We sell pool equipment to private owners under our own label and have it made under contract. We need a corded electric pool cleaning robot for floor, walls and waterline.

1. Volume: 20,000 a year. The maker is a plastics moulder with hand assembly. Its moulds take four side slides at most and no unscrewing cores.
2. It travels at 7 m/min or more, reverses by itself, and climbs tiled walls to the waterline.
3. It filters at least 15 m³/h, holds back everything of 0.2 mm and larger, and carries 0.5 kg of wet debris.
4. The owner empties it without tools and without turning it over.
5. The owner can alter its course by hand to suit the shape of the pool.
6. Stowed, without its cable, it fits a shelf space of 490 x 430 x 240 mm. Dry, it weighs no more than 7.5 kg.
7. It is lifted out by hand while still full of water: 150 N.
8. It runs from our existing poolside supply, 28 V DC and 150 W. The floating cable is 10 mm thick and ends near the robot in a sealed swivel, 42 mm across and 76 mm long. The short cable between swivel and robot must be sealed in and leak-tested before final assembly.
9. Owners pull the robot in by its cable. A pull of 50 N must not reach the sealed cable entry.
10. It is rated IP68, and lives in chlorinated water of up to 35 °C and in full sun.
11. Worn scrubbing surfaces can be renewed without taking the running gear apart. A repairer who mixes up the internal leads must not be able to damage anything.

**Design reasoning**

**What water, wall and owner ask**

1. The robot has three load cases: driving up a wall, pumping against clogged filters, and being lifted full at 150 N. Its dry mass is estimated at 6.7 kg and its displacement at 5.9 litres, so it weighs about 0.8 kg, or 8 N, in water. Every litre of trapped air counts.

**A pump between two baskets**

2. Emptying without turning the robot over means filters that lift out upward. One large basket would push the pump aside. With the pump 70 mm off centre between rollers 290.5 mm apart, one roller would take 74 % of its thrust. I put the pump in the middle and a basket on each side, under its own lid.
3. Each basket stands over a floor inlet of 140 x 16 mm. A silicone flap keeps the debris in when the pump stops. The mesh is 180 micron polyester.

**One travel motor, steered by the float**

4. Two travel motors could steer, but the second adds 0.5 kg, a flange and another sealed shaft, and takes the robot past 7.2 kg. Need 5 asks only for a setting by hand, so one motor turns both rollers.
5. The handle's grip is a hollow HDPE float on two arms. Each arm pivots on a slider that clicks into three notches of its rail, 25 mm apart. Sliders at opposite ends lay the float across by atan(50 / 364) = 8°, and its drag bends the course.

**Belts that live in water**

6. Gears would need a train of idlers across 290 mm, and a steel chain would rust. Toothed belts need neither idlers nor oil. A 162 XL belt runs from a 15-tooth pinion to a 32-tooth track on the front roller. An L belt on each side joins the rollers through 17-tooth tracks.
7. The gearmotor turns at 57 rpm: 57 x 15 / 32 = 26.7 rpm, and on 95 mm brushes that is 8.0 m/min.
8. I allow 25 N for weight on the wall, brush drag and cable. That needs 25 x 0.0475 x 15 / 32 = 0.56 N m at the pinion; the motor is rated at 1.5 N m. The short belt then pulls 0.56 / 0.0121 = 46 N, against the 50 to 60 N usual for continuous work. That is too close to count as shown: the 25 N is an allowance, and the belt's preload comes on top. At rated torque it pulls 124 N, and at a stall, where the controller limits the motor to 2.5 N m, 206 N. The controller therefore has to reverse within 0.2 s of a stall.
9. There is no tensioner. The short belt's path is 411.9 mm against its length of 411.5 mm. The port plate sits on the gearmotor's flange and in the drive wall, and so fixes the belt centres.

**Rollers that flood and brushes that unwrap**

10. Each roller core is an eight-sided PVC profile, 50 mm across flats. The two would hold about 0.9 litre of air, enough to float the robot, so six 5 mm holes in each roller end let water in.
11. The EPDM brushes are open along one side and hook into a channel of the core, so they come off with the roller in place. A foam ring on the rear roller adds grip on tiles. The roller ends are glued on, so a closed ring could be renewed only with its roller. The foam is therefore slit and glued to a rubber back, which hooks into the channel and unwraps like the brushes. Laid flat, the foam's outside shortens from 295 to about 180 mm, or by 39 %, which open-cell foam takes.
12. The ABS roller ends run in acetal bushes, lubricated by the water.

**Pumping and holding on**

13. The impeller's pitch is 15 mm in 84°, or 64 mm a turn. At 2,800 rpm through 26.7 cm² it would move 29 m³/h without slip. I expect about 60 % of that, 17 m³/h.
14. That flow leaves the grille's 20 cm² or so at 2.4 m/s and presses the robot down with 4.7 kg/s x 2.4 m/s = 11 N. Carrying 8 N up a wall then takes a friction of 0.7, less whatever the low pressure under the floor adds.
15. The motor gives 0.25 N m x 293 rad/s = 73 W.

**The bridge over the suction chamber**

16. The blue ASA bridge carries the grille and closes the chamber. I estimate 9 kPa of suction with clogged baskets: 9 kPa x 0.0214 m² = 193 N, or 7 N m at mid-span. Two skirts, 36.5 mm deep in the middle, carry this at about 9 MPa there, and 11 MPa where they taper, without help from the deck.
17. The grille hangs 6.9 mm above the impeller's screw. The estimated sag is 1.2 mm, or 2.3 mm with all the basket load on the bridge.

**A sealed unit with little air**

18. Both motors and the board sit in one PC-ABS box, low over the board and tall only round the pump motor. The pump motor loses 101 − 73 = 28 W. Each motor bolts metal to metal to an aluminium flange that stands in the water and carries two twin-lip seals.
19. The gearmotor's side is heavier. A foam block of 0.14 litre above it gives back 1.4 N.

**Cable and leads**

20. The wall's port is 46 x 83 mm, so the 42 mm swivel passes through with its cable sealed on. A clamp on the port plate takes the pull into the wall, ahead of the gland.
21. The supply has a two-way VH plug (3.96 mm pitch), the pump a VH with its pins 7.92 mm apart, and travel a two-way XH (2.5 mm). None closes a circuit on another's header.

**Lifting**

22. Each arm takes 75 N. This bends the slider's acetal boss with 75 N x 19 mm = 1.4 N m, about 13 MPa. A lift at one end of the grip at most doubles that.

**Making 20,000 a year**

- Tub, walls and baskets: moulded ABS. Lids, covers, end panels, bridge and handle arms, which see the sun: moulded ASA. Walls are 2 to 3 mm, with draft.
- Sliding and toothed parts: moulded acetal. The pinion is moulded over a 316 hub, because the shaft's flat would crush plastic.
- Basket frames: moulded over die-cut mesh. Four slides leave the windows.
- Motor box: moulded, then tapped M16 for the gland, as unscrewing cores are ruled out.
- Motor flanges: die-cast, bored and powder-coated. Brushes and the foam ring's back: transfer-moulded. Grip: blown. Roller cores and cross bar: sawn from PVC profile and pipe.
- Bought: motors, belts, seals, O-rings, connectors, gland, swivel and stainless screws.

**Assembly and service**

1. Press the seals into the flanges. Thread the port plate onto the cable, as the swivel does not pass its 15 mm hole. Fit motors, board and cable to the box, close it and test it with air.
2. Add the impeller, push the port plate onto its flange and clamp the cable.
3. Set the unit in the tub, pass the swivel through the drive wall and screw that wall on.
4. Place rollers, end panels and cross bar, then the second wall, its bushes and the bridge.
5. Fit pinion, pulleys and belts, then rails and lids.
6. Snap the side covers on below and screw them from inside, through the empty basket wells.
7. Drop in the baskets and bolt on the handle.

To reach a belt, lift out the baskets, undo two screws and take off a side cover.

**Check against the brief**

1. Volume and tooling: met. No mould needs more than four slides, and the one large thread is tapped. Not costed.
2. Speed: met by calculation, 8.0 m/min against 7. Reversing and wall climbing: to be tested; the climb is the least certain point. If the foam does not reach a friction of 0.7 on wet tiles, the robot needs more float or more thrust.
3. Flow: to be tested, 17 m³/h expected. Mesh: 180 micron, fine enough; leakage past the baskets' seats is to be tested, and hard seats that gape by 0.2 mm need a seal. Debris, 0.25 kg a basket: to be tested.
4. Emptying: met. Two latches, two lids; the handle folds away from the basket being lifted.
5. Course: 8° each way by hand; its effect is to be tested. Set across, the handle does not fold flat until the sliders are level again.
6. Size: met. Without cable and swivel it is 439 x 388 x 209 mm, with the handle folded and the sliders at their worst end; the shelf gives 490 x 430 x 240 mm. The swivel stays on its short cable: laid against the side cover, it makes the width 194 + 188 + 42 = 424 mm. Mass: 6.7 kg estimated, to be weighed.
7. Lift: slider calculated, whole load path to be tested.
8. Supply: met in normal running, 101 W + 19 W = 120 W of 150 W. With both motors at their limits the supply holds the pump back. Sealed cable: met, it is tested with the box.
9. Cable pull: to be tested.
10. IP68: to be tested, at a depth and duration that the buyer has yet to name. Chlorine, heat and sun: to be tested, above all on bushes and pulleys, as chlorine attacks acetal.
11. Brushes, foam ring and leads: met. All scrubbing surfaces unhook with the rollers in place. The foam ring's hold and its grip on wet tiles are to be tested.

The short belt stays open: it depends on the controller's quick reversal, and a stall loads it to over three times its continuous pull. Before release, drag and preload must be measured, and the 2.5 N m limit lowered or the belt widened to suit.

design.py (build123d, millimetres) builds the pieces and their assembly, and ends with product, the parts list, where each made piece names the folder of its shop programs. Its other words: bodies: what moves as one, the first standing still; joins: how the copies of a body hold; joints: a tree, each at 0 in the pose drawn; after: joints that move first; holds_by: the pair that keeps a setting, or hand, or load; stops: copies that meet at the end of a range; loops: pins that close a linkage; couples: gears, screws, belts and cables; followers: pushed along until they touch; rolls: how it runs on the floor; cables: drawn only; order: each copy with the way it comes from, and how far; show: about six seconds of the product at work; comes_out: pulls right out; along: threaded on before the wire is fixed; limbs: a latch, tab or flap that bends as part of its piece; carries: the load of its use; yearly: how many are made in a year; spec: the ratings, loads, sizes and flows of such a product; turn: leaves its place by turning; drives: what moves each axis; tools: tool points with their payload. Part 1 of 3:

FILE: design.py
"""Corded pool cleaning robot: two brush rollers on toothed belts, an axial pump, two top-loading baskets and a float handle.

x runs along the rollers, y along travel, z up. Pieces of the two sides are drawn as seen from outside:
their X is the robot's y, their Y its z, and their Z the distance from its middle plane.
"""

import functools
from math import acos, atan2, cos, degrees, hypot, pi, radians, sin, tan

from build123d import *


CUT = Mode.SUBTRACT

# Mouldings and their screws
WALL = 2.5
DRAFT = 1
FINE_DRAFT = 0.6
GAP = 0.3
PILOT, CLEAR, BOSS = 2.8, 3.9, 7.5  # 3.5 mm thread-forming screws
SMALL_PILOT, SMALL_BOSS = 2.3, 6  # 2.9 mm
LARGE_PILOT, LARGE_CLEAR, LARGE_BOSS = 3.4, 4.5, 8.4  # 4.2 mm
SPIGOT_D, SPIGOT_H = 6.4, 1.2  # on the bosses of end panels and bar sockets, sunk in the side walls

# Axes
ROLLER_Y, ROLLER_Z = 145.25, 47.5  # 30.5 pitches of the L belt apart
PINION_Z = 58
PIVOT_Z = 171
HANDLE_LEAN, HANDLE_FOLD, HANDLE_SLIDE = 2, 92.8, 25  # folded, the arms lie on the side covers
LID_OPEN = 120

# Body profile: (y, z, corner radius), from the lower end up to the crown
FLOOR_Z = 16
PROFILE = [(166, 126, 150), (140.4, 190.8, 36), (0, 211.8, 700)]
END_SLOPE = degrees(atan2(PROFILE[0][0] - PROFILE[1][0], PROFILE[1][1] - PROFILE[0][1]))
TOP_Z = 204
SEAM_Z = 173.5
SEAM_Y = PROFILE[0][0] - (SEAM_Z - PROFILE[0][1]) * tan(radians(END_SLOPE))
SEAM = Plane((0, SEAM_Y, SEAM_Z), (-1, 0, 0), (0, cos(radians(END_SLOPE)), sin(radians(END_SLOPE))))

# Lids and end panels
LID_X, LID_GAP = 151.7, 5
HINGE_UP, HINGE_DEEP, HINGE_PIN, HINGE_PIN_X = 5, 5, 7, 155.5
HINGE_Y, HINGE_Z = tuple(SEAM.from_local_coords((0, HINGE_UP, -HINGE_DEEP)))[1:]
HINGE_SWEEP = hypot(HINGE_UP, HINGE_DEEP) + GAP
NOTCH_D = 72
LID_RIBS_Y, LID_RIB_X = (56, 108), 122
LOOP_X, LOOP_Y, LOOP_W = 123, 12, 10
LID_FRAME, FRAME_T = (141.5, 44, 124.5), 1.6  # rib that lands on the basket's rim: half length, y from, y to
FRONT_PANEL_H, REAR_PANEL_H, PANEL_SCREW = 28.5, 45, (-18, -8)  # the front one is short, over the cross bar
PANEL_SCREW_AT = tuple(SEAM.from_local_coords((0, *PANEL_SCREW)))[1:]
BOSS_X = 135  # inner end of the bosses that the side walls are screwed to

# Side walls
WALL_IN, WALL_OUT = 146, 149
RING_D, RING_X = 63, 155.5
HOUSING_D, HOUSING_X = 36, 168
SHOE_Y, SHOE_Z, SHOE_R, SHOE_X = 52, 15, 14, 181
TUB_SCREWS = [(78, 21.5), (131.5, 150)]
TONGUE_H, TONGUE_T, TONGUE_PLAY, TONGUE_TOP = 3, 2, 0.1, 180  # enters the tub's open end
COVER_POST, COVER_POST_X, COVER_PIN, COVER_BOSS = (66, 53), 172, 5.8, (104, 176)
TAB_Y, TAB_W, TAB_X, TAB_Z, BARB_L, BARB_H = 42, 14, 163, (17.8, 20), 4, 1  # the cover's snap tabs, in slots of the belt's shoe
INFILL_SCREW = (92, 85)
RAIL_SCREW_Y, TOP_SCREW_Z = 40, 195
CABLE_Z, CABLE_D = 109, 10
PORT_W, PORT_Z, HOOD_W, HOOD_Z = 46, (41, 124), 42, (81, 122)  # the drive wall's port passes the cable with its swivel
CLAMP_X, CLAMP_L, CLAMP_W, CLAMP_GAP, CLAMP_SCREW_Y, CLAMP_BITE = 134, 12, 34, 20.4, 12.5, 1.5
FLOAT_Z, FLOAT_W, FLOAT_T = (130, 179.5), 64, 46  # trims the gearmotor's side

# Side covers and rails: outlines at the rim and at the face, of the shell and of its recess
RIM_X, BEVEL_X, COVER_X, COVER_EDGE = 152.2, 157, 188, 4
COVER_RIM = [(179, 15, 30), (179, 66, 30), (172, 96, 30), (167, 126, 150), (141.2, 191.6, 37), (0, 212.8, 701)]
COVER_FACE = [(178, 16, 29), (178, 68, 20), (149, 94, 16), (140, 110, 30), (98, 153, 24), (0, 166, 500)]
WINDOW = [(107, 97, 5), (119, 122, 8), (110, 158, 6), (0, 175, 350)]
RECESS = [(122, 74, 8), (146, 112, 14), (136, 196, 14), (0, 216, 300)]
SHOULDER = [(RIM_X, 102), (177, 72), (177, 34), (182, 22)]  # the rim is cut back round the pulleys: (x, z)
RAIL_Y = 87
POD_X, POCKET_X, POCKET_L, POCKET_H = 169.5, 163, 92, 22
SLOT_W, SLIDER_L = 11, 16
RAIL_NOTCH_X, RAIL_NOTCH_Y, RAIL_LEAF, RAIL_FLANK = -7, 12.9, (8.3, 10.3), 40  # the slider's detent: its nose, its leaf, its flanks
INFILL = [(104, 78, 6), (125, 110, 8), (125, 130, 8), (114, 164, 6), (51, 175, 2), (49, 159, 2)]
INFILL_X = BEVEL_X - 0.2

# Handle
ARM_L, ARM_FOOT_R, ARM_HEAD_R = 191, 21, 30
ARM_BACK, ARM_EDGE, ARM_FACE, ARM_BEVEL = 177.5, 183, 194, 6
ARM_RECESS, ARM_INSIDE = 1.5, 190
ARM_PEGS = (50, 140)
ARM_WINDOWS, ARM_WINDOW = (34, 104), (3.2, 8)
HUB_D, HUB_X, BOLT_X, BOLT_HEX = 21, 171, 183.5, 13.4
SLEEVE_D, SLEEVE_X, NUT_X, WAIST_L = 8, (176.5, 184.5), 156.8, 1.2  # the two washers locate the handle; either eye slides inward when it lies across
WAIST_X, HANDLE_SKEW = BOLT_X - WALL / 2, 8  # with the sliders at opposite ends the float lies so far across
GRIP_D, GRIP_X, GRIP_NECK, GRIP_WALL = 59, ARM_BACK - 0.2, 24, 3.2
SCOOP_TOP, SCOOP_FLOOR, SCOOP_Z, SCOOP_CROWN = 96, 47, -6, 150
PLUG_SQUARE = 32

# Cross bar: 1/2 inch pipe
BAR_Y, BAR_Z, BAR_D, BAR_WALL, BAR_X = -155, 110, 21.3, 2, 128
SOCKET_X, SOCKET_D, END_PLAY = 115, 25, 0.6

# Rollers
BRUSH_D, BRUSH_HUB, BRUSH_X, FINS = 95, 62, 135, 18
FIN_ROOT, FIN_TIP, SLITS_X, SLIT_W, SLIT_ROOT_D = 2.6, 1.2, (31, 69, 106), 1.5, 70
RING_W, CLIMB_W, CLIMB_D = 6, 24, 94
CORE_AF, CORE_WALL, CORE_X = 50, 2, 142
CHANNEL_MOUTH, CHANNEL_W, CHANNEL_DEEP, BRUSH_SEAM = 6, 10.4, 5.5, 1.2  # the brush's edges hook into a channel of the core
END_FLANGE_D, SPIGOT_X = 66, 122
JOURNAL_D, BUSH_D, JOURNAL_X, SOCKET_FLOOR = 25, 31, 170.5, 158
BUSH_KEY, FLOOD_D, FLOOD_R = 3, 5, 17
SPLINE = (10, 9.8, 8.3)  # teeth, tip and root radius

# Belt drives, ISO 5296 and ISO 5294: pitch, pitch line above the pulley, tooth height, tooth width, back, belt width
XL = (5.08, 0.254, 1.27, 1.4, 1.0, 9.5)
L = (9.525, 0.381, 1.9, 3.2, 1.7, 12.7)
PINION_TEETH, FINE_TEETH, COARSE_TEETH = 15, 32, 17
FINE_X, COARSE_X, CAP_T = (156, 166.5), (168, 181.5), 1.8
PULLEY_FLANGE_D, PULLEY_BORE, PLUG_BORE, PINION_FLANGE_D = 56, 42.5, 12.6, 29
PINION_X, PINION_HEX, PINION_COLLAR, PINION_SHAFT_X = 154.5, 14, 17, 164.5  # stainless hub

# Tub, bridge, latches and baskets
TUB_WALL, TUB_PART_Z, TUB_TOP = 3, 150, 185
TUB = [(92, FLOOR_Z, 7), (93.2, 62, 20), (127, 112, 20), (128, TUB_PART_Z, 0)]
INLET_Y, INLET_L, INLET_W, COLLAR_Z = 69, 140, 16, 24
BASKET_GUIDES_X, BASKET_GUIDE = (-100, -35, 35, 100), [(19, 85.3), (28, 85.5), (58, 90.5)]  # ribs in the tub: (z, y)
DRAIN_X, DRAIN_L, DRAIN_W = 55, 40, 22
FLAP_T, FLAP_LAP, FLAP_HEM, FLAP_HOLE = 1, 3, 11, 3.2
PEG_D, PEG_HEAD_D, PEG_HEAD_H, SPRUE_PAD = 3.2, 5, 1, 6
PEG_H = FLAP_T + PEG_HEAD_H * (PEG_HEAD_D / PEG_D) ** 2  # as moulded, before staking
BRIDGE_Y, BRIDGE_Z = 42, 197
SKIRT_X = (60, 135)  # the bridge's skirts are as deep as its duct out to the first x, and taper to their seats' depth at the second
DUCT_D, DUCT_Z, GRILLE_Z, GRILLE_HUB, GRILLE_RING, VANES = 63, 158, (187, 190), 20, 49, 16
PAD_X, PAD_W, PAD_H, BRIDGE_LIP = (68, 119), 42, 1.5, 1.2
LEDGE_Y, LEDGE_W, LEDGE_T = 45, 5, 2  # under the baskets' rims, on bridge and side walls
GUIDE_X, GUIDE_Y, GUIDE_W, LUG_L = (60, 116), 25, 4, 8
KNOB_X, KNOB_L, KNOB_Z, LATCH_TRAVEL = 110, 10, 209, 10
LATCH_X, LATCH_Y, LATCH_Z, PRONG_X = (66, 118), 27.5, (191.8, 194.3), 129
LATCH_NOSE, LATCH_LEAF, LATCH_ROOT_X, LATCH_FLANK, LATCH_RISE = (87, 33.2), (29.3, 31.8), 104, 30, 1.2  # its detent
TRAY_X, TRAY_Y, TRAY_Z, TRAY_WALL = (45, 130.8), 33.4, 187.5, 2  # the room in it
TRAY_SCREWS = [(50.5, 0), (125, -26), (125, 26)]
BASKET_WALL, BASKET_RIM, BASKET_TOP, BASKET_SLOPE = 2, (145.4, 42.8, 128), 196, 6
BASKET_X, BASKET_Y, BASKET_END_DRAFT, BASKET_SIDE_DRAFT = 133, 47.5, 1.8, 0.7
BASKET_SPRUE = (0, 51.5)
BASKET = [(COLLAR_Z, 85), (64, 86), (116, 120), (200, 121.5)]  # its outer side: (z, y)
MESH_T = 0.3

# Motor unit
BOX_X, BOX_Y, BOX_WALL, BOX_TOP, WING_TOP = 131, 35, 3, 89, 70
TOWER_X, TOWER_Y, TOWER_TOP = 45, 33.7, 141
FLANGE = (141.5, 45.5)
BOX_LID_Z, GROOVE_Z, BOX_JOINT_Z, BOX_BOSS_Z = 22.5, 25.7, 27.7, 39
BOX_SCREWS = [(x, y) for x in (-125, -45, 0, 45, 125) for y in (-40.5, 40.5)] + [(x, y) for x in (-135.5, 135.5) for y in (-32, 32)]
BOX_MOUNTS = [(x, y) for x in (-90, 90) for y in (-40.5, 40.5)]
GUSSETS_X = (-107.5, -67.5, -22.5, 22.5, 67.5, 107.5)
GASKET_CORD, GASKET_OUT, GROOVE_W = 2.5, 2.2, 3.4  # O-ring 200 x 2.5, squeezed 20 %
SHAFT_D, SHAFT_FLAT, SHAFT_TIP, SHAFT_RAMP, MOTOR_PILOT, MOTOR_PCD = 8, 3, 6.5, 20, 12, 35  # tip and ramp lead the seals' lips on, to DIN 3760
SEAL_D, SEAL_T = 16, 7  # DIN 3760 8 x 16 x 7
KEY_W, KEY_R, KEY_H, DISC_D, DISC_H, NOSE_D, NOSE_H, CAST_DRAFT = 32.4, 3.8, 3.8, 53, 6.8, 21.8, 18.6, 1.5  # motor flange; heights from the motor's face
FLANGE_RING, FLANGE_CORD, FLANGE_GROOVE = 45, 2, (2.7, 1.5)  # O-ring 45 x 2, squeezed 25 %
GEARMOTOR_D, GEARMOTOR_L, GEARMOTOR_X = 43, 92, WALL_IN - NOSE_H
SEAT_X = GEARMOTOR_X + KEY_H
PUMP_D, PUMP_L, PUMP_Z = 57, 100, TOWER_TOP - BOX_WALL
GLAND_X, GLAND_THREAD, GLAND_SEAL_T, GLAND_SEAL_SET = 52, 16, 1.5, 1.2
IMPELLER_D, IMPELLER_HUB, IMPELLER_Z, BLADES, BLADE_SWEEP, BLADE_T = 60, 14, (158, 177), 3, 84, 2.2
BOARD_X, BOARD_L, BOARD_W, BOARD_R, BOARD_T, BOARD_Z = -78, 84, 54, 3, 1.6, 36
BOARD_HOLES = [(x, y) for x in (-37, 37) for y in (-22, 22)]
PLUGS = {"supply": (22, 17), "pump": (22, 0), "travel": (22, -17)}
# No lead closes a circuit on another's header: two-way JST VH, three-way JST VH without its middle pin, and two-way JST XH
PLUG_PITCH = {"supply": 3.96, "pump": 7.92, "travel": 2.5}
PLUG_HOLE_D = {"supply": 1.7, "pump": 1.7, "travel": 1}
PLUG_H = {"supply": 16.5, "pump": 16.5, "travel": 9.8}  # mated
PLUG_PINS = {name: [(0.5, pitch / 2), (0.5, -pitch / 2)] for name, pitch in PLUG_PITCH.items()}
LEAD_D = {"supply": 2, "pump": 2, "travel": 1.6}  # over the insulation: AWG 18 and AWG 22
SWIVEL_AT, SWIVEL_D, SWIVEL_L = (262, 95), 42, 76


def mirrored(half):
    """A closed outline, anticlockwise, from its right half."""
    return [*half, *((-x, y, r) for x, y, r in reversed(half) if x)]


def oblong(length, width, r=0, at=(0, 0)):
    return [(at[0] + i * length / 2, at[1] + j * width / 2, r) for i, j in ((1, -1), (1, 1), (-1, 1), (-1, -1))]


def slot(length, width, at=(0, 0)):
    return oblong(length, width, width / 2 - 0.3, at)


def regular(sides, across_flats, r=0):
    reach = across_flats / 2 / cos(pi / sides)
    return [(reach * cos((2 * k + 1) * pi / sides), reach * sin((2 * k + 1) * pi / sides), r) for k in range(sides)]


def toothed(teeth, tip, root, top, bottom):
    """An outline with straight-flanked grooves; top and bottom are their widths."""
    flanks = ((tip, -top), (root, -bottom), (root, bottom), (tip, top))
    return [(r * cos(a), r * sin(a), 0) for k in range(teeth) for r, w in flanks for a in [2 * pi * k / teeth + w / 2 / r]]


def nose(at, height, flank, land=0.4):
    """A detent's nose, notch or cam: its tip lies at the point and looks along Y, or against it if the height is negative."""
    (x, y), half = at, land / 2 + abs(height) / tan(radians(flank))
    return [(x + half, y - height, 0), (x + land / 2, y, 0), (x - land / 2, y, 0), (x - half, y - height, 0)][:: 1 if height > 0 else -1]


def turned_by(points, angle):
    c, s = cos(radians(angle)), sin(radians(angle))
    return [(x * c - y * s, x * s + y * c, r) for x, y, r in points]


def inset(points, by):
    """The outline moved inward; by is one distance, or one for each edge."""
    by = by if isinstance(by, list) else [by] * len(points)
    out = []
    for k, (x, y, r) in enumerate(points):
        u = (Vector(x, y) - Vector(points[k - 1][:2])).normalized()
        v = (Vector(points[(k + 1) % len(points)][:2]) - Vector(x, y)).normalized()
        turn, a, b = u.cross(v).Z, by[k - 1], by[k]
        shift = (v * a - u * b) / turn
        out.append((x + shift.X, y + shift.Y, max(r - (a + b) / 2 * (1 if turn > 0 else -1), 0.3) if r else 0))
    return out


def outline(points, z=0, plane=Plane.XY):
    """The face inside an outline, its corners rounded."""
    ends, arcs = [], []
    for k, (x, y, r) in enumerate(points):
        p = Vector(x, y, z)
        u, v = ((Vector(*q[:2], z) - p).normalized() for q in (points[k - 1], points[(k + 1) % len(points)]))
        half = acos(u.dot(v)) / 2
        ends.append((p + u * (r / tan(half)), p + v * (r / tan(half))))
        arcs.append([Edge.make_three_point_arc(ends[-1][0], p + (u + v).normalized() * (r / sin(half) - r), ends[-1][1])] if r else [])
    return plane * Face(Wire([e for k in range(len(points)) for e in (Edge.make_line(ends[k - 1][1], ends[k][0]), *arcs[k])]))


def between(a, b, share):
    return [tuple(u + (v - u) * share for u, v in zip(p, q)) for p, q in zip(a, b)]


def lofted(*stations, plane=Plane.XY, ruled=True):
    """A solid through (outline, z) stations."""
    return Solid.make_loft([outline(points, z, plane).outer_wire() for points, z in stations], ruled=ruled)


def prism(points, z0, z1, draft=DRAFT, plane=Plane.XY):
    """The outline at z0 drawn out to z1, narrowing by the draft."""
    if not draft:
        return Solid.extrude(outline(points, z0, plane), plane.z_dir * (z1 - z0))
    return lofted((points, z0), (inset(points, abs(z1 - z0) * tan(radians(draft))), z1), plane=plane)


def post(d, z0, z1, at=(0, 0), draft=FINE_DRAFT, plane=Plane.XY):
    """A round boss or hole, d across at z0, narrowing toward z1 by the draft."""
    base = Plane(plane.from_local_coords((*at, z0)), plane.x_dir, plane.z_dir * (1 if z1 > z0 else -1))
    h = abs(z1 - z0)
    return Solid.make_cone(d / 2, d / 2 - h * tan(radians(draft)), h, base) if draft else Solid.make_cylinder(d / 2, h, base)


def turned(*profile):
    """A solid of revolution about Z through (radius, z) points."""
    return Solid.revolve(Face(Wire.make_polygon([(r, 0, z) for r, z in profile])), 360, Axis.Z)


def lead_in(d, z, way, at=(0, 0), size=0.5, plane=Plane.XY):
    """The chamfer at a hole's mouth; way is the direction into the hole."""
    return post(d + 2 * size, z, z + way * (size + 0.3), at, 45, plane)


def pair(at):
    return [at, (-at[0], at[1])]


def polar(r, angle):
    return r * cos(radians(angle)), r * sin(radians(angle))


def ledge(y0, y1):
    """The section (y, z) of a ledge on which a basket's rim lies."""
    z0, z1 = (BASKET_TOP - WALL / cos(radians(BASKET_SLOPE)) - (y - BASKET_RIM[1]) * tan(radians(BASKET_SLOPE)) for y in (y0, y1))
    return [(y1, z1 - LEDGE_T, 0), (y1, z1, 0), (y0, z0, 0), (y0, z0 - LEDGE_T, 0)]


def pulley_r(teeth, belt):
    return teeth * belt[0] / 2 / pi - belt[1]


def pulley_teeth(teeth, belt):
    deep, foot = belt[2] + 0.15, belt[3] + 0.1
    return toothed(teeth, pulley_r(teeth, belt), pulley_r(teeth, belt) - deep, foot + 0.8 * deep, foot)


SIDES = {1: Plane.YZ, -1: Plane((0, 0, 0), (0, -1, 0), (-1, 0, 0))}
ROLLERS = pair((ROLLER_Y, ROLLER_Z))
MOTOR_HOLES = [polar(MOTOR_PCD / 2, 45 + 90 * k) for k in range(4)]
PORT = oblong(PORT_W, PORT_Z[1] - PORT_Z[0], 4, (0, sum(PORT_Z) / 2))
RIM_PLANE = Plane((0, BASKET_RIM[1], BASKET_TOP), (1, 0, 0), (0, sin(radians(BASKET_SLOPE)), cos(radians(BASKET_SLOPE))))
BODY = mirrored([(PROFILE[0][0] + 0.1, 100, 0), (*PROFILE[0][:2], 0), *PROFILE[1:]])


# ---- Side covers and rails


def bevel_inset(rim, face, depth):
    """How far each edge of the face moves for a wall of that depth under its bevel."""
    out = []
    for k in range(len(face)):
        a, b = (Vector(p[:2]) for p in (face[k - len(face) + 1], face[k]))
        run = sum(abs((Vector(rim[j][:2]) - b).cross((a - b).normalized()).Z) for j in (k, k - len(face) + 1)) / 2
        out.append(depth * tan(atan2(COVER_X - BEVEL_X, run) / 2))
    return out


@functools.cache
def side_shell(depth=0):
    """The side's outer body, or the room that lies so deep under it."""
    rim, face = inset(mirrored(COVER_RIM), depth), mirrored(COVER_FACE)
    face = inset(face, bevel_inset(rim, face, depth))
    start, bevel, top = (inset(rim, -0.1), RIM_X - depth), BEVEL_X - 0.45 * depth, COVER_X - depth
    if depth:
        return lofted(start, (rim, bevel), (face, top))
    edge = [(inset(between(rim, face, (z - bevel) / (top - bevel)), COVER_EDGE * (1 - cos(a))), z) for k in range(5) for a in [radians(20 * k)] for z in [top - COVER_EDGE * (sin(radians(80)) - sin(a))]]
    return lofted(start, (rim, bevel), edge[0]) + lofted(*edge, ruled=False)


@functools.cache
def side_recess(depth=0):
    """The bevelled window, grown by that depth."""
    small, large = inset(mirrored(WINDOW), -1.35 * depth), inset(mirrored(RECESS), -1.35 * depth)
    return lofted((inset(small, 0.3), RIM_X - 8), (small, BEVEL_X), (between(small, large, 1.1), COVER_X + 0.1 * (COVER_X - BEVEL_X)))


@functools.cache
def side_skin():
    """Cover and rail as one hollow frame."""
    with BuildPart() as skin:
        add(side_shell())
        add(side_recess(), mode=CUT)
        add(side_shell(WALL) - side_recess(WALL), mode=CUT)
        add(prism(inset(mirrored(WINDOW), -2 * WALL), RIM_X - 1, BEVEL_X + 0.1, 0), mode=CUT)
    return skin.part


def pulley_room(grow=0):
    """Where the cover's rim is cut back for pulleys and belt."""
    profile = [(140, 0, 0), (SHOULDER[-1][0] + grow, 0, 0), *((x + grow, z, 0) for x, z in reversed(SHOULDER)), (140, SHOULDER[0][1], 0)]
    room = prism(profile, -220, 220, 0, Plane((0, 0, 0), (0, 0, 1), (-1, 0, 0)))
    return room - prism(oblong(296, 100, at=(0, 95)), 130, 200, 0)


def rail_room(grow=0):
    return prism(oblong(2 * (RAIL_Y + grow), 100, at=(0, 195)), RIM_X - 2, COVER_X, -DRAFT if grow else DRAFT)


def make_side_cover():
    with BuildPart() as cover:
        add(side_skin())
        add(pulley_room(), mode=CUT)
        add(rail_room(GAP), mode=CUT)
        for at in pair(COVER_POST):
            add(post(BOSS + 0.5, COVER_X - 1, COVER_POST_X, at))
            add([post(COVER_PIN, COVER_POST_X, COVER_POST_X - 3, at), post(COVER_PIN - 0.1, COVER_POST_X - 3, COVER_POST_X - 5, at, 20)])
            add(post(PILOT, COVER_POST_X - 5, COVER_X - WALL, at), mode=CUT)
        low, high = TAB_Z
        for y in (-TAB_Y, TAB_Y):
            add(prism(oblong(TAB_W + 0.5, high - low + 0.5, at=(y, (low + high) / 2)), COVER_X - 1, TAB_X - BARB_L, FINE_DRAFT))
            add(lofted((oblong(TAB_W - 1, 2 * BARB_H, at=(y, low)), TAB_X), (oblong(TAB_W - 1.1, 0.8, at=(y, low + 0.5)), TAB_X - BARB_L)))
        for at in pair(COVER_BOSS):
            add(post(BOSS + 0.5, WALL_OUT + 25, WALL_OUT, at) & (side_shell(1) - side_recess(1) + post(12, WALL_OUT, BEVEL_X - 1, at, 0)))
            add(post(PILOT, WALL_OUT, WALL_OUT + 25, at) & (side_shell(WALL) - side_recess(WALL) + post(12, WALL_OUT, WALL_OUT + 13, at, 0)), mode=CUT)
        for at in pair((HINGE_Y, HINGE_Z)):
            add(post(HINGE_PIN + 4.4, BEVEL_X + 6, RIM_X, at) & side_shell(1))
            add(post(HINGE_PIN + 0.4, RIM_X, HINGE_PIN_X + 1, at), mode=CUT)
    return cover.part


def make_rail():
    pocket = slot(POCKET_L, POCKET_H, (0, PIVOT_Z))
    top_screw = (0, TOP_SCREW_Z)
    with BuildPart() as rail:
        add(side_skin() & rail_room())
        add(prism(inset(pocket, -3.6), BEVEL_X + 0.1, POD_X, 3) & side_shell(0.2))
        add(prism(inset(pocket, -3.85), POD_X + 4, BEVEL_X + 0.1, FINE_DRAFT) & (side_shell(1) - side_recess(1)))
        add(prism(inset(pocket, -0.3), COVER_X, POCKET_X, FINE_DRAFT), mode=CUT)
        add(prism(inset(pocket, -0.9), RIM_X, POCKET_X - WALL), mode=CUT)
        notches = [nose((RAIL_NOTCH_X + y, PIVOT_Z + RAIL_NOTCH_Y + 0.1), 2, RAIL_FLANK) for y in (-HANDLE_SLIDE, 0, HANDLE_SLIDE)]
        add([prism(notch, RIM_X, POCKET_X - WALL, FINE_DRAFT) for notch in notches], mode=CUT)
        add(prism(slot(2 * HANDLE_SLIDE + SLIDER_L, SLOT_W + GAP, (0, PIVOT_Z)), POCKET_X - 3, POCKET_X + 1, 0), mode=CUT)
        add([post(CLEAR, POCKET_X - 3, POCKET_X + 1, at, 0) for at in pair((RAIL_SCREW_Y, PIVOT_Z))], mode=CUT)
        add(post(11.6, POD_X, WALL_OUT, top_screw) & (side_shell(1) + post(13, WALL_OUT, RIM_X, top_screw, 0)))
        add(post(7.8, POD_X, WALL_OUT + WALL, top_screw), mode=CUT)
        add(post(CLEAR, WALL_OUT, WALL_OUT + 3, top_screw, 0), mode=CUT)
    return rail.part


def infill_outline(cable=False):
    notch = [(HOOD_W / 2 + GAP, HOOD_Z[1] + GAP, 3), (HOOD_W / 2 + GAP, INFILL[0][1], 3)]
    return mirrored(notch * cable + INFILL)


def make_infill(cable=False):
    """The grey panel seen through the cover's window; on the drive side it straddles the port plate."""
    shape = infill_outline(cable)
    with BuildPart() as panel:
        add(prism(shape, WALL_OUT, INFILL_X))
        add(prism(inset(shape, 2), WALL_OUT, INFILL_X - 2), mode=CUT)
        add([post(CLEAR, INFILL_X - 3, INFILL_X + 1, at, 0) for at in pair(INFILL_SCREW)], mode=CUT)
    return panel.part


def make_cable_infill():
    return make_infill(cable=True)


# ---- Lids and end panels


def under_skin(depth, x=LID_X):
    """All that lies deeper than this under the lids' surface."""
    return prism(inset(BODY, depth), -x, x, 0, Plane.YZ)


def loop_eye(y=LOOP_Y):
    return oblong(6, 3.7, at=(y, BRIDGE_Z - WALL - 1.15))


def make_lid():
    edge, lip_z = LID_GAP / 2, TOP_Z - 5
    with BuildPart() as lid:
        with BuildSketch(Plane.YZ) as section:
            add(outline(BODY))
            add(outline(inset(BODY, WALL)), mode=CUT)
            with Locations(Pos(SEAM_Y, SEAM_Z) * Rot(0, 0, END_SLOPE)):
                Rectangle(400, 200, align=(Align.CENTER, Align.MIN), mode=Mode.INTERSECT)
            with Locations((edge, 0)):
                Rectangle(200, 300, align=Align.MIN, mode=Mode.INTERSECT)
            fillet(section.vertices().group_by(Axis.X)[0].sort_by(Axis.Y)[-1], 2)
        extrude(amount=LID_X, both=True)
        below = under_skin(1, LID_X + 1)
        add(prism(oblong(2 * WALL_IN - 2, 2, at=(0, edge + 1.1)), TOP_Z - 2, lip_z))
        add(post(NOTCH_D + 4.6, TOP_Z, BRIDGE_Z) & below & prism(oblong(100, 50, at=(0, edge + 25.2)), TOP_Z, BRIDGE_Z - 1))
        add(post(NOTCH_D + 0.3, TOP_Z + 1, BRIDGE_Z - 1, draft=DRAFT), mode=CUT)
        for y in LID_RIBS_Y:
            add((prism(oblong(2 * LID_RIB_X, 1.8, at=(0, y)), TOP_Z, 185) & below) - under_skin(WALL + 2))
        half, y0, y1 = LID_FRAME
        mouth, foot = oblong(2 * half, y1 - y0, 5, (0, (y0 + y1) / 2)), TUB_TOP
        frame = prism(inset(mouth, -0.2), TOP_Z, foot, FINE_DRAFT) - prism(inset(mouth, FRAME_T - 0.2), foot, TOP_Z, FINE_DRAFT)
        add((frame & below).split(RIM_PLANE))
        for way in (1, -1):
            add(prism(oblong(WALL + 0.3, LOOP_W + 0.3, 0, (way * (LOOP_X + WALL / 2), LOOP_Y)), TOP_Z - 1.5, BRIDGE_Z - 8.5, FINE_DRAFT))
            add(prism(loop_eye(), way * (LOOP_X - 1), way * (LOOP_X + 4), 0, Plane.YZ), mode=CUT)
            cheek = [(HINGE_Y + 3.6, HINGE_Z - 3.8, 2), (HINGE_Y + 8, HINGE_Z + 20, 0), (HINGE_Y - 4.4, HINGE_Z + 20, 0), (HINGE_Y - 3.8, HINGE_Z - 3.8, 3)]
            add(prism(cheek, way * (WALL_OUT + 0.5), way * LID_X, 0, Plane.YZ) & below)
            add(post(HINGE_PIN, way * (LID_X - 1), way * HINGE_PIN_X, (HINGE_Y, HINGE_Z), 0, Plane.YZ))
    return lid.part


PANEL_POCKET = oblong(4, 2.2, 0.5, (PANEL_SCREW[0], -WALL - 1.1))


def make_end_panel(height):
    """Its X lies along the robot's, its Z stands out of the face, and its origin is the middle of the seam."""
    with BuildPart() as panel:
        add(prism(oblong(2 * LID_X, height - GAP, at=(0, -(height + GAP) / 2)), -WALL, 0, 0))
        add(post(2 * HINGE_SWEEP, -LID_X, LID_X, (HINGE_UP, -HINGE_DEEP), 0, Plane.YZ), mode=CUT)
        add([prism(oblong(2 * WALL_IN - 1, 1.7, at=(0, rib)), -WALL, -WALL - 6) for rib in (1.2 - height, -7)])
        (y, z), r = PANEL_SCREW, BOSS / 2 - 0.25
        for way in (1, -1):
            # the open lid leans on the panel: each boss stands on two webs, tied to a gusset, with its spigot in the wall
            add(prism([(y + r + 0.1, -2, 0), (y - r - 0.1, -2, 0), (y - r, z - r, r - 0.2), (y + r, z - r, r - 0.2)], way * BOSS_X, way * WALL_IN, 0, Plane.YZ))
            add(prism(oblong(1.7, FRONT_PANEL_H - 8, at=(way * (WALL_IN - 0.85), -3 - FRONT_PANEL_H / 2)), -WALL, -WALL - 6.5))
            add(post(SPIGOT_D, way * WALL_IN, way * (WALL_IN + SPIGOT_H), PANEL_SCREW, 10, Plane.YZ))
            add(prism(PANEL_POCKET, way * WALL_IN, way * BOSS_X, FINE_DRAFT, Plane.YZ), mode=CUT)
            add(post(PILOT, way * (WALL_IN + SPIGOT_H), way * BOSS_X, PANEL_SCREW, FINE_DRAFT, Plane.YZ), mode=CUT)
    return panel.part


def make_front_panel():
    return make_end_panel(FRONT_PANEL_H)


def make_rear_panel():
    return make_end_panel(REAR_PANEL_H)


# ---- Handle: arms and sliders have their origin on the pivot


def arm_outline(less, z, foot=0, head=ARM_L):
    """Two round ends joined by their tangents."""
    lean = degrees(acos((ARM_HEAD_R - ARM_FOOT_R) / ARM_L)) - 90
    ends = [(y, ARM_FOOT_R + (ARM_HEAD_R - ARM_FOOT_R) * y / ARM_L - less) for y in (foot, head)]
    spot = lambda end, angle: Vector(0, end[0], z) + Vector(polar(end[1], angle))
    low, high = [spot(ends[0], a) for a in (180 - lean, 270, lean)], [spot(ends[1], a) for a in (lean, 90, 180 - lean)]
    return Wire([Edge.make_three_point_arc(*low), Edge.make_line(low[2], high[0]), Edge.make_three_point_arc(*high), Edge.make_line(high[2], low[0])])


def arm_body(*stations, **ends):
    return Solid.make_loft([arm_outline(less, z, **ends) for less, z in stations], ruled=True)


def make_arm():
    head = (0, ARM_L)
    with BuildPart() as arm:
        add(arm_body((0, ARM_BACK), (0.4, ARM_EDGE), (ARM_BEVEL, ARM_FACE)))
        fillet(arm.edges().group_by(Axis.Z)[-1], 1.5)
        add(arm_body((WALL, ARM_BACK), (WALL + 0.4, ARM_EDGE - 0.6), (ARM_BEVEL + 0.6, ARM_INSIDE)), mode=CUT)
        add(arm_body((ARM_BEVEL + 1.6, ARM_FACE + 1), (ARM_BEVEL + 4, ARM_FACE - ARM_RECESS), foot=27), mode=CUT)
        for y in ARM_WINDOWS:
            floor_edge = ARM_FOOT_R + (ARM_HEAD_R - ARM_FOOT_R) * y / ARM_L - ARM_BEVEL - 4
            add([prism(oblong(*ARM_WINDOW, at=at), ARM_INSIDE - 1, ARM_FACE, 0) for at in pair((floor_edge - ARM_WINDOW[0] / 2 - GAP, y))], mode=CUT)
        # pivot hub: its crowned and waisted eye turns, rocks and slides on the slider's sleeve
        add(post(HUB_D + 0.4, ARM_INSIDE, HUB_X))
        add(post(SLIDER_L + 1, HUB_X, BOLT_X - WALL), mode=CUT)
        add(prism(regular(6, BOLT_HEX + 0.4, 0.5), ARM_FACE + 1, BOLT_X), mode=CUT)
        eye = (SLEEVE_D + GAP) / 2
        for way in (1, -1):
            face = WAIST_X + way * WALL / 2
            add(post(12.6, face, face + way * GAP, draft=80))
            add(turned((0, WAIST_X), (eye, WAIST_X), (eye, WAIST_X + way * WAIST_L / 2), (eye + GAP, face + way * GAP), (0, face + way * GAP)), mode=CUT)
        # sunk seat of the grip screw
        add(post(13.4, ARM_INSIDE, GRIP_X + WALL, head))
        add(post(9, ARM_FACE, GRIP_X + 2 * WALL, head), mode=CUT)
        add(post(LARGE_CLEAR, GRIP_X, GRIP_X + 6, head, 0), mode=CUT)
        for y in ARM_PEGS:
            add(post(BOSS, ARM_INSIDE, ARM_BACK + 2, (0, y)))
            add(post(4, ARM_BACK + 2, ARM_INSIDE, (0, y)), mode=CUT)
    return arm.part


def make_arm_back():
    """Cemented at its two pegs."""
    with BuildPart() as back:
        extrude(Face(arm_outline(WALL + 0.25, ARM_BACK)), 2, dir=(0, 0, 1))
        add(post(HUB_D + 0.6, ARM_BACK, ARM_BACK + 2, draft=0), mode=CUT)
        add(prism(oblong(PLUG_SQUARE + GAP, PLUG_SQUARE + GAP, 4, (0, ARM_L)), ARM_BACK, ARM_BACK + 2, 0), mode=CUT)
        for y in ARM_PEGS:
            add(post(3.9, ARM_BACK + 2, ARM_BACK + 9, (0, y)))
            add(post(1.8, ARM_BACK + 9, ARM_BACK + 2, (0, y)), mode=CUT)
    return back.part


@functools.cache
def grip_body(depth=0):
    """The float, with the hand's scoop in its top, or the room that lies so deep in it."""
    r, x = GRIP_D / 2 - depth, GRIP_X - depth
    slope = atan2(GRIP_D / 2 - SCOOP_Z, SCOOP_TOP - SCOOP_FLOOR)
    foot, rise = SCOOP_FLOOR + depth * tan(slope / 2), 40
    floor = SCOOP_Z - depth
    scoop = mirrored([(foot, floor, 14 + depth), (foot + rise / tan(slope), floor + rise, 0)])
    with BuildPart() as grip:
        with BuildSketch(Plane.XZ):
            add(outline([(-x, 0, 0), (x, 0, 0), (x, PLUG_SQUARE / 2, 0), (x - 0.4, r, 3.5 - depth), (0.4 - x, r, 3.5 - depth), (-x, PLUG_SQUARE / 2, 0)]))
        revolve(axis=Axis.X)
        crown = Axis((0, 0, SCOOP_Z - SCOOP_CROWN), (1, 0, 0))
        add(Solid.revolve(outline(scoop, plane=Plane.XZ).rotate(crown, -20), 40, crown), mode=CUT)
        fillet([e for e in grip.edges(Select.NEW) if abs(e.center().X) < SCOOP_TOP + 20 and e.geom_type != GeomType.CIRCLE], 6 - depth)
    return grip.part


def make_grip():
    with BuildPart() as grip:
        add(grip_body())
        add(grip_body(GRIP_WALL), mode=CUT)
        add(post(GRIP_NECK, -GRIP_X - 1, GRIP_X + 1, draft=0, plane=Plane.YZ) - prism(oblong(2 * GRIP_X - 20, 100), -50, 50, 0), mode=CUT)
    return grip.part


def make_grip_plug():
    """Welded into the float's end; its square keys the float to the arm."""
    with BuildPart() as plug:
        add(prism(oblong(PLUG_SQUARE, PLUG_SQUARE, 4), 0, WALL, 0))
        add(post(GRIP_NECK - 0.1, 0, -6))
        add(post(GRIP_NECK - 4, -6, 0), mode=CUT)
        add(post(LARGE_BOSS, 0, -14))
        add(post(LARGE_PILOT, WALL, -12), mode=CUT)
    return plug.part


SLIDER_X = (POCKET_X - WALL - 3, POCKET_X - WALL)
SLIDER_ROOT = SLIDER_L / 2


def make_slider():
    """It runs between wall and rail, and the wall shuts its nut in. Its leaf clicks into three notches of the rail and holds about 7 N."""
    (back, front), half, (low, high) = SLIDER_X, SLIDER_L / 2 + 2.5, RAIL_LEAF
    plate = [(half, -9, 3), (half, high, 1), (-half, high, 0), (-half, low, 0), (SLIDER_ROOT, low, 0.6), (SLIDER_ROOT, 7, 0.6), (-half, 7, 5), (-half, -9, 3)]
    with BuildPart() as slider:
        with BuildSketch(Plane.XY.offset(back)):
            add(outline(plate))
            add(outline(nose((RAIL_NOTCH_X, RAIL_NOTCH_Y), RAIL_NOTCH_Y - high, RAIL_FLANK)))
        extrude(amount=front - back)
        add(prism(oblong(2 * SLIDER_L, 8, at=(SLIDER_ROOT - SLIDER_L, 11.5)), front - GAP, front, 0), mode=CUT)
        add(post(13.6, back, WALL_OUT + GAP))
        add(prism(slot(SLIDER_L, SLOT_W), front, POCKET_X - GAP, 0))
        add(post(SLOT_W - 0.2, front, SLEEVE_X[0]))
        add(post(SLEEVE_D, *SLEEVE_X))
        add(post(5.7, NUT_X, SLEEVE_X[1]), mode=CUT)
        add(prism(turned_by(regular(6, 8.1), 30), WALL_OUT + GAP, NUT_X, FINE_DRAFT), mode=CUT)
    return slider.part


# ---- Cross bar and rollers


def make_cross_bar():
    with BuildPart() as bar:
        with BuildSketch():
            Circle(BAR_D / 2)
            Circle(BAR_D / 2 - BAR_WALL, mode=CUT)
        extrude(amount=BAR_X - END_PLAY, both=True)
    return bar.part


def make_bar_socket():
    with BuildPart() as socket:
        add(post(SOCKET_D + 0.4, WALL_IN, SOCKET_X))
        add(post(BAR_D + 0.4, SOCKET_X, BAR_X), mode=CUT)
        add(lead_in(BAR_D + 0.4, SOCKET_X, 1), mode=CUT)
        add(post(SOCKET_D - 4, WALL_IN, BAR_X + 2), mode=CUT)
        add(post(BOSS, BAR_X + 2, WALL_IN))
        add(post(SPIGOT_D, WALL_IN, WALL_IN + SPIGOT_H, draft=10))
        add(post(PILOT, WALL_IN + SPIGOT_H, BAR_X + 2), mode=CUT)
    return socket.part


CORE = regular(8, CORE_AF)
CHANNEL_LIP, CHANNEL_FLOOR = CORE_AF / 2 - CORE_WALL, CORE_AF / 2 - CHANNEL_DEEP
CHANNEL = [(CORE_AF / 2, CHANNEL_MOUTH / 2), (CHANNEL_LIP, CHANNEL_MOUTH / 2), (CHANNEL_LIP, CHANNEL_W / 2), (CHANNEL_FLOOR, CHANNEL_W / 2)]
CHANNEL_BACK = [(CHANNEL_LIP, CHANNEL_W / 2 + CORE_WALL), (CHANNEL_FLOOR - CORE_WALL, CHANNEL_W / 2 + CORE_WALL)]
CORE_OUTSIDE, CORE_INSIDE = (
    [*ring, *((x, -y, 0) for x, y in dent), *((x, y, 0) for x, y in reversed(dent))] for ring, dent in ((CORE, CHANNEL), (inset(CORE, CORE_WALL), CHANNEL_BACK)))


def make_roller_core():
    with BuildPart() as core:
        with BuildSketch():
            add(outline(CORE_OUTSIDE))
            add(outline(CORE_INSIDE), mode=CUT)
        extrude(amount=CORE_X, both=True)
    return core.part


def make_brush(start=RING_W / 2, end=BRUSH_X, finned=True):
    """One half of a roller's brush, from start to end along its axis. It is open along one side: its edges pull out of the core's channel, and it unwraps in place."""
    neck, hook, lip, foot = CHANNEL_MOUTH / 2 - 0.1, CHANNEL_W / 2 - 0.2, CHANNEL_LIP - 0.1, CHANNEL_FLOOR + GAP
    edge = [(CORE_AF / 2, neck), (lip, neck), (lip, hook), (lip - 1, hook), (foot, neck)]
    with BuildPart() as brush:
        with BuildSketch(Plane.XY.offset(start)):
            Circle(BRUSH_HUB / 2)
            root, tip = BRUSH_HUB / 2 - 0.5, BRUSH_D / 2
            if finned:
                with PolarLocations(0, FINS, start_angle=-90):
                    Polygon((root, -FIN_ROOT / 2), (tip, -FIN_TIP / 2), (tip, FIN_TIP / 2), (root, FIN_ROOT / 2), align=None)
            add(outline(CORE), mode=CUT)
            Polygon(*edge, *((x, -y) for x, y in reversed(edge)), align=None)
            Rectangle(BRUSH_HUB, BRUSH_SEAM, align=(Align.MIN, Align.CENTER), mode=CUT)
        extrude(amount=end - start)
        for x in SLITS_X * finned:
            add(turned((SLIT_ROOT_D / 2, x - SLIT_W / 2), (BRUSH_D, x - SLIT_W / 2), (BRUSH_D, x + SLIT_W / 2), (SLIT_ROOT_D / 2, x + SLIT_W / 2)), mode=CUT)
    return brush.part


def make_short_brush():
    return make_brush(CLIMB_W / 2)


def make_centre_ring():
    with BuildPart() as ring:
        for way in (1, -1):
            add(post(END_FLANGE_D + 1, 0, way * RING_W / 2))
        add(prism(inset(CORE, -0.15), -RING_W, RING_W, 0), mode=CUT)
        for way in (1, -1):
            add(post(END_FLANGE_D - 4, way * RING_W / 2, way * 1.2), mode=CUT)
    return ring.part


def make_ring_back():
    """A brush's hub without fins, which carries the foam: it hooks into the core's channel and unwraps like the brushes."""
    return make_brush(-CLIMB_W / 2, CLIMB_W / 2, finned=False)


def make_climbing_ring():
    """Open-cell foam tyre in the middle of the rear roller, for grip on tiles. It is glued to its back, and slit where that opens."""
    with BuildPart() as ring:
        Cylinder(CLIMB_D / 2, CLIMB_W)
        fillet(ring.edges().filter_by(GeomType.CIRCLE), 3)
        add(post(BRUSH_HUB, -CLIMB_W, CLIMB_W, draft=0), mode=CUT)
        add(prism(oblong(CLIMB_D, BRUSH_SEAM, at=(CLIMB_D / 2, 0)), -CLIMB_W, CLIMB_W, 0), mode=CUT)
    return ring.part


def spline(play=0):
    """One groove is left out: the wide tooth clocks the pulley to the roller end, as the core's channel clocks that to the other end."""
    teeth, tip, root = SPLINE
    return inset(toothed(teeth, tip, root, 3.4, 2)[4:], -play)

def make_roller_end():
    face, spigot = CORE_X + WALL, inset(CORE, CORE_WALL + 0.03)
    with BuildPart() as end:
        add(post(END_FLANGE_D, CORE_X, face, draft=0))
        add(post(BRUSH_HUB, CORE_X, BRUSH_X, draft=DRAFT))
        add(post(BRUSH_HUB - 4.4, BRUSH_X, CORE_X, draft=DRAFT), mode=CUT)
        add(lofted((spigot, CORE_X), (inset(spigot, 0.24), SPIGOT_X + 1), (inset(spigot, 0.8), SPIGOT_X)))
        add(prism(inset(spigot, 2), SPIGOT_X, CORE_X), mode=CUT)
        add(prism(oblong(2 * CHANNEL_DEEP, CHANNEL_W + 2 * CORE_WALL + 0.6, at=(CHANNEL_LIP - 4, 0)), SPIGOT_X, CORE_X, FINE_DRAFT), mode=CUT)
        add(post(JOURNAL_D, face, JOURNAL_X))
        chamfer(end.edges().group_by(Axis.Z)[-1], 1)
        add(post(JOURNAL_D - 5.4, CORE_X, SOCKET_FLOOR - WALL), mode=CUT)
        add(prism(spline(0.24), JOURNAL_X, SOCKET_FLOOR, FINE_DRAFT), mode=CUT)
        add(post(LARGE_BOSS, SOCKET_FLOOR - WALL, WALL_IN - 1))
        add(post(LARGE_PILOT, SOCKET_FLOOR, WALL_IN - 1), mode=CUT)
        add([post(FLOOD_D, CORE_X, face, polar(FLOOD_R, 30 + 60 * k), 0) for k in range(6)], mode=CUT)  # the roller floods, or the robot would float
    return end.part


def make_bush():
    """Keyed to the wall's boss, and kept in it by the pulley."""
    start, flange = CORE_X + WALL + END_PLAY, HOUSING_X + 2
    with BuildPart() as bush:
        add(post(BUSH_D + 0.06, HOUSING_X, start))
        chamfer(bush.edges().group_by(Axis.Z)[0], 0.5)
        add(post(HOUSING_D, HOUSING_X, flange, draft=0))
        add(prism(oblong(BUSH_KEY, BUSH_KEY, at=(0, BUSH_D / 2 + 0.7)), HOUSING_X, HOUSING_X - BUSH_KEY, 0))
        add(post(JOURNAL_D + GAP, start, flange), mode=CUT)
        add(lead_in(JOURNAL_D + GAP, start, 1, size=1), mode=CUT)
    return bush.part


# ---- Belt drive


def make_pulley():
    """XL teeth inboard, L teeth outboard; it reaches over the wall's boss and plugs into the roller end."""
    web = JOURNAL_X + GAP
    with BuildPart() as pulley:
        add(prism(pulley_teeth(FINE_TEETH, XL), FINE_X[1], FINE_X[0], FINE_DRAFT))
        add(post(PULLEY_FLANGE_D, FINE_X[1], COARSE_X[0], draft=0))
        add(prism(pulley_teeth(COARSE_TEETH, L), *COARSE_X, FINE_DRAFT))
        add(post(PULLEY_BORE + 1, FINE_X[0], web, draft=2), mode=CUT)
        add(post(PULLEY_BORE + 0.2, COARSE_X[1], web + WALL), mode=CUT)
        add(prism(spline(0.1), web, SOCKET_FLOOR, FINE_DRAFT))
        add(post(PLUG_BORE, web + WALL, SOCKET_FLOOR + WALL), mode=CUT)
        add(post(LARGE_CLEAR, SOCKET_FLOOR, SOCKET_FLOOR + WALL, draft=0), mode=CUT)
    return pulley.part


def make_pulley_cap():
    foot, top = SOCKET_FLOOR + WALL, COARSE_X[1] + CAP_T
    with BuildPart() as cap:
        add(post(PULLEY_FLANGE_D, COARSE_X[1], top, draft=0))
        add(post(PLUG_BORE - 0.1, COARSE_X[1], foot))
        chamfer(cap.edges().group_by(Axis.Z)[0], 0.5)
        add(post(9, top, foot + 2), mode=CUT)
        add(post(LARGE_CLEAR, foot, foot + 2, draft=0), mode=CUT)
    return cap.part


def shaft_end(z0, z1, play=0, draft=0):
    """The 8 mm motor shaft where it has its flat, or the bore for it, which widens toward z0."""
    return post(SHAFT_D + 2 * play, z1, z0, draft=-draft) - prism(oblong(4, 10, at=(SHAFT_FLAT + play + 2, 0)), z1, z0, draft)


def pinion_hub_body():
    return post(PINION_COLLAR, PINION_X, FINE_X[0], draft=0) + prism(regular(6, PINION_HEX, 1.5), *FINE_X, FINE_DRAFT)


def make_pinion():
    """Moulded over its hub."""
    with BuildPart() as pinion:
        add(post(PINION_FLANGE_D, PINION_X, FINE_X[0], draft=0))
        add(prism(pulley_teeth(PINION_TEETH, XL), *FINE_X, FINE_DRAFT))
        add([pinion_hub_body(), post(PINION_COLLAR + 2.2, PINION_X, FINE_X[0])], mode=CUT)  # the mould holds the hub by its collar
    return pinion.part


def make_pinion_hub():
    """Steel takes the shaft's flat, and its hexagon presses the acetal with 8 MPa at the drive's peak."""
    with BuildPart() as hub:
        add(pinion_hub_body())
        add(shaft_end(PINION_X, PINION_SHAFT_X, 0.05), mode=CUT)
        add(lead_in(SHAFT_D, PINION_X, 1), mode=CUT)
        add(post(LARGE_CLEAR, PINION_SHAFT_X, FINE_X[1], draft=0), mode=CUT)
    return hub.part


def make_pinion_cap():
    with BuildPart() as cap:
        add(post(PINION_FLANGE_D, FINE_X[1], COARSE_X[0], draft=0))
        add(post(LARGE_CLEAR, FINE_X[1], COARSE_X[0], draft=0), mode=CUT)
    return cap.part


def make_belt(wheels, belt, x):
    """An endless belt, anticlockwise round wheels (y, z, radius). Its teeth are left off where they lie in a pulley."""
    pitch, _, high, wide, back, width = belt
    spans = list(zip(wheels, wheels[1:] + wheels[:1]))
    normals = [degrees(atan2(b[1] - a[1], b[0] - a[0]) - acos((a[2] - b[2]) / hypot(b[0] - a[0], b[1] - a[1]))) for a, b in spans]
    spot = lambda wheel, angle, out=0: Vector(wheel[:2]) + Vector(polar(wheel[2] + out, angle))

    def loop(out):
        edges = []
        for k, (a, b) in enumerate(spans):
            wrap = (normals[k] - normals[k - 1]) % 360
            edges.append(Edge.make_three_point_arc(*(spot(a, normals[k - 1] + wrap * t, out) for t in (0, 0.5, 1))))
            edges.append(Edge.make_line(spot(a, normals[k], out), spot(b, normals[k], out)))
        return Face(Wire(edges))

    with BuildPart() as band:
        with BuildSketch(Plane.XY.offset((x[0] + x[1] - width) / 2)):
            add(loop(back))
            add(loop(0), mode=CUT)
            for (a, b), normal in zip(spans, normals):
                p, q = spot(a, normal), spot(b, normal)
                with Locations(Pos((p + q) / 2) * Rot(0, 0, normal + 90)):
                    with GridLocations(pitch, 0, int(((q - p).length - 20) / pitch), 1):
                        foot = wide / 2 + 0.4 * (high + 0.3)
                        Polygon((-foot, -0.3), (foot, -0.3), (wide / 2, high), (-wide / 2, high), align=None)
        extrude(amount=width)
    return band.part


def make_drive_belt():
    return make_belt([(-ROLLER_Y, ROLLER_Z, pulley_r(FINE_TEETH, XL)), (0, PINION_Z, pulley_r(PINION_TEETH, XL))], XL, FINE_X)


def make_track_belt():
    r, shoe = pulley_r(COARSE_TEETH, L), (SHOE_Z + SHOE_R, SHOE_R + L[2] + 0.1)
    return make_belt([(-ROLLER_Y, ROLLER_Z, r), (-SHOE_Y, *shoe), (SHOE_Y, *shoe), (ROLLER_Y, ROLLER_Z, r)], L, COARSE_X)


# ---- Side walls and tub


def wall_plate():
    """A side wall's outline: under lids and end panels, then in to the rings round the rollers."""
    half = [(ROLLER_Y, FLOOR_Z, 0), (ROLLER_Y + 8, 70, 0), (PROFILE[0][0] + 2.5, 104, 10), (*PROFILE[0][:2], 0), *PROFILE[1:]]
    return inset(mirrored(half), [0, 0, WALL, WALL, 3, 3, WALL, WALL, 0, 0, 0])


def wall_spigots(driven):
    return [*pair(PANEL_SCREW_AT), (BAR_Y if driven else -BAR_Y, BAR_Z)]


def tab_slots(reach):
    """The slots in the belt's shoe, from reach below the floor."""
    return [prism(oblong(BARB_L + 1, TAB_W + 1, at=(TAB_X + 0.1 - (BARB_L + 1) / 2, y)), -reach, TAB_Z[0], 0, Plane((0, 0, 0), (0, 0, 1), (0, 1, 0))) for y in (-TAB_Y, TAB_Y)]


def tongue():
    """It follows the inside of the tub, which it locates and laps."""
    root, tip = inset(tub_section(TUB_WALL), TONGUE_PLAY), WALL_IN - TONGUE_H
    band = lofted((root, WALL_IN), (inset(root, 0.03), tip + 1), (inset(root, 0.7), tip)) - prism(inset(root, TONGUE_T - 0.05), tip, WALL_IN)
    gaps = [oblong(BOSS + 1, 14, at=at) for at in pair(TUB_SCREWS[0])] + [oblong(300, 20, at=(0, TONGUE_TOP + 10))]
    return band - [prism(gap, tip, WALL_IN) for gap in gaps]


def make_side_wall(driven=False):
    screws = [at for p in (*TUB_SCREWS, COVER_BOSS) for at in pair(p)] + [(0, TOP_SCREW_Z), *wall_spigots(driven)]
    shoe = [(SHOE_Y + SHOE_R, SHOE_Z, SHOE_R - 4), (SHOE_Y + SHOE_R + 0.5, SHOE_Z + 16, 0), (-SHOE_Y - SHOE_R - 0.5, SHOE_Z + 16, 0), (-SHOE_Y - SHOE_R, SHOE_Z, SHOE_R - 4)]
    with BuildPart() as wall:
        add(prism(wall_plate(), WALL_IN, WALL_OUT, 0))
        add([post(2 * HINGE_SWEEP + 3, WALL_IN, WALL_OUT, at, 0) for at in pair((HINGE_Y + 1.5, HINGE_Z + 0.5))], mode=CUT)
        # ribbed bosses of the rollers
        add([post(RING_D + 0.6, WALL_IN, RING_X, at) for at in ROLLERS])
        add([post(RING_D - 4.4, RING_X, WALL_OUT, at) for at in ROLLERS], mode=CUT)
        spoke = oblong(RING_D / 2 - 17, 1.8, at=(RING_D / 4 + 7, 0))
        add([Pos(at) * prism(turned_by(spoke, 45 * k), WALL_OUT, RING_X - 1.5) for at in ROLLERS for k in range(8)])
        add([post(HOUSING_D + 0.4, WALL_OUT, HOUSING_X, at) for at in ROLLERS])
        add([post(BUSH_D, HOUSING_X, WALL_IN, at) for at in ROLLERS], mode=CUT)
        add([lead_in(BUSH_D, HOUSING_X, -1, at) for at in ROLLERS], mode=CUT)
        add([lead_in(BUSH_D - 0.4, WALL_IN, 1, at, 1) for at in ROLLERS], mode=CUT)
        add([prism(oblong(BUSH_KEY + GAP, 6, at=(y, z + BUSH_D / 2 + 1)), HOUSING_X, HOUSING_X - BUSH_KEY - GAP, FINE_DRAFT) for y, z in ROLLERS], mode=CUT)
        # shoe that holds the belt's lower run down, and the ribs of the lower band
        add((prism(shoe, WALL_IN, SHOE_X, FINE_DRAFT) - prism(inset(shoe, 2.4), SHOE_X, WALL_OUT, FINE_DRAFT)) & prism(oblong(200, 2 * (SHOE_Z + 7)), WALL_IN, SHOE_X + 1, FINE_DRAFT))
        add(tab_slots(0), mode=CUT)
        add(prism(oblong(2 * (ROLLER_Y - RING_D / 2) + 8, 1.8, at=(0, 35)), WALL_OUT, FINE_X[0] - 2))
        add([prism(oblong(1.8, 18, at=(y, 26)), WALL_OUT, FINE_X[0] - 2) for y in (-100, -40, 0, 40, 100)])
        # hollow posts for the cover's pins, bosses for infill and rail
        for at in pair(COVER_POST):
            add(post(12.6, WALL_OUT, COVER_POST_X, at))
            add(post(8.4, WALL_IN, COVER_POST_X - WALL, at), mode=CUT)
            add(post(COVER_PIN + 0.2, COVER_POST_X - 3, COVER_POST_X, at, 0), mode=CUT)
        for at, top in [(at, INFILL_X - 2) for at in pair(INFILL_SCREW)] + [(at, POCKET_X - WALL) for at in pair((RAIL_SCREW_Y, PIVOT_Z))]:
            add(post(BOSS, WALL_OUT, top, at))
            add(post(PILOT, top, WALL_IN, at), mode=CUT)
        # pocket of the trim float, and ledges for the bridge
        if driven:
            pocket = oblong(FLOAT_W, FLOAT_Z[1] - FLOAT_Z[0], 0.5, (0, sum(FLOAT_Z) / 2))
            add(prism(inset(pocket, -2.1), WALL_IN, WALL_IN - 14, FINE_DRAFT))
            add(prism(inset(pocket, -0.15), WALL_IN - 14, WALL_IN, FINE_DRAFT), mode=CUT)
        add([prism(oblong(BRIDGE_Y - FLOAT_W / 2, 2, at=at), WALL_IN, WALL_IN - 10, FINE_DRAFT) for at in pair((BRIDGE_Y / 2 + FLOAT_W / 4 + 0.8, FLOAT_Z[1] + 1.1))])
        # tongue for the tub, ledges for the baskets, seats for the spigots
        add(tongue())
        seat = prism(ledge(LEDGE_Y + 0.2, TUB[-1][0] - TUB_WALL + 0.1), WALL_IN, WALL_IN - LEDGE_W, FINE_DRAFT)
        add([seat, seat.mirror(Plane.YZ)])
        add([post(SPIGOT_D + 0.2, WALL_IN, WALL_IN + SPIGOT_H + 0.1, at, 10) for at in wall_spigots(driven)], mode=CUT)
        add([post(CLEAR, WALL_IN, WALL_OUT, at, 0) for at in screws], mode=CUT)
        if driven:
            add(prism(PORT, WALL_IN, WALL_OUT, 0), mode=CUT)
    return wall.part


def make_drive_wall():
    return make_side_wall(driven=True)


def clamp_section():
    """Half of the cable clamp, across the cable."""
    with BuildSketch() as section:
        Circle(CABLE_D / 2 + 2)
        Rectangle(CLAMP_W, 2 * WALL)
        Circle(CABLE_D / 2, mode=CUT)
        Rectangle(CLAMP_W, CLAMP_W, align=(Align.CENTER, Align.MIN), mode=Mode.INTERSECT)
    return section.sketch


def clamp_window():
    """The grommet's hole, and two notches under its rim, through which the mould reaches the back of the clamp."""
    span = (INFILL_X, CLAMP_X + CLAMP_L / 2)
    return post(CABLE_D + 2 * WALL, *span, (0, CABLE_Z)) + prism(oblong(CLAMP_GAP, WALL + 1, at=(0, CABLE_Z + WALL / 2)), *span, FINE_DRAFT)
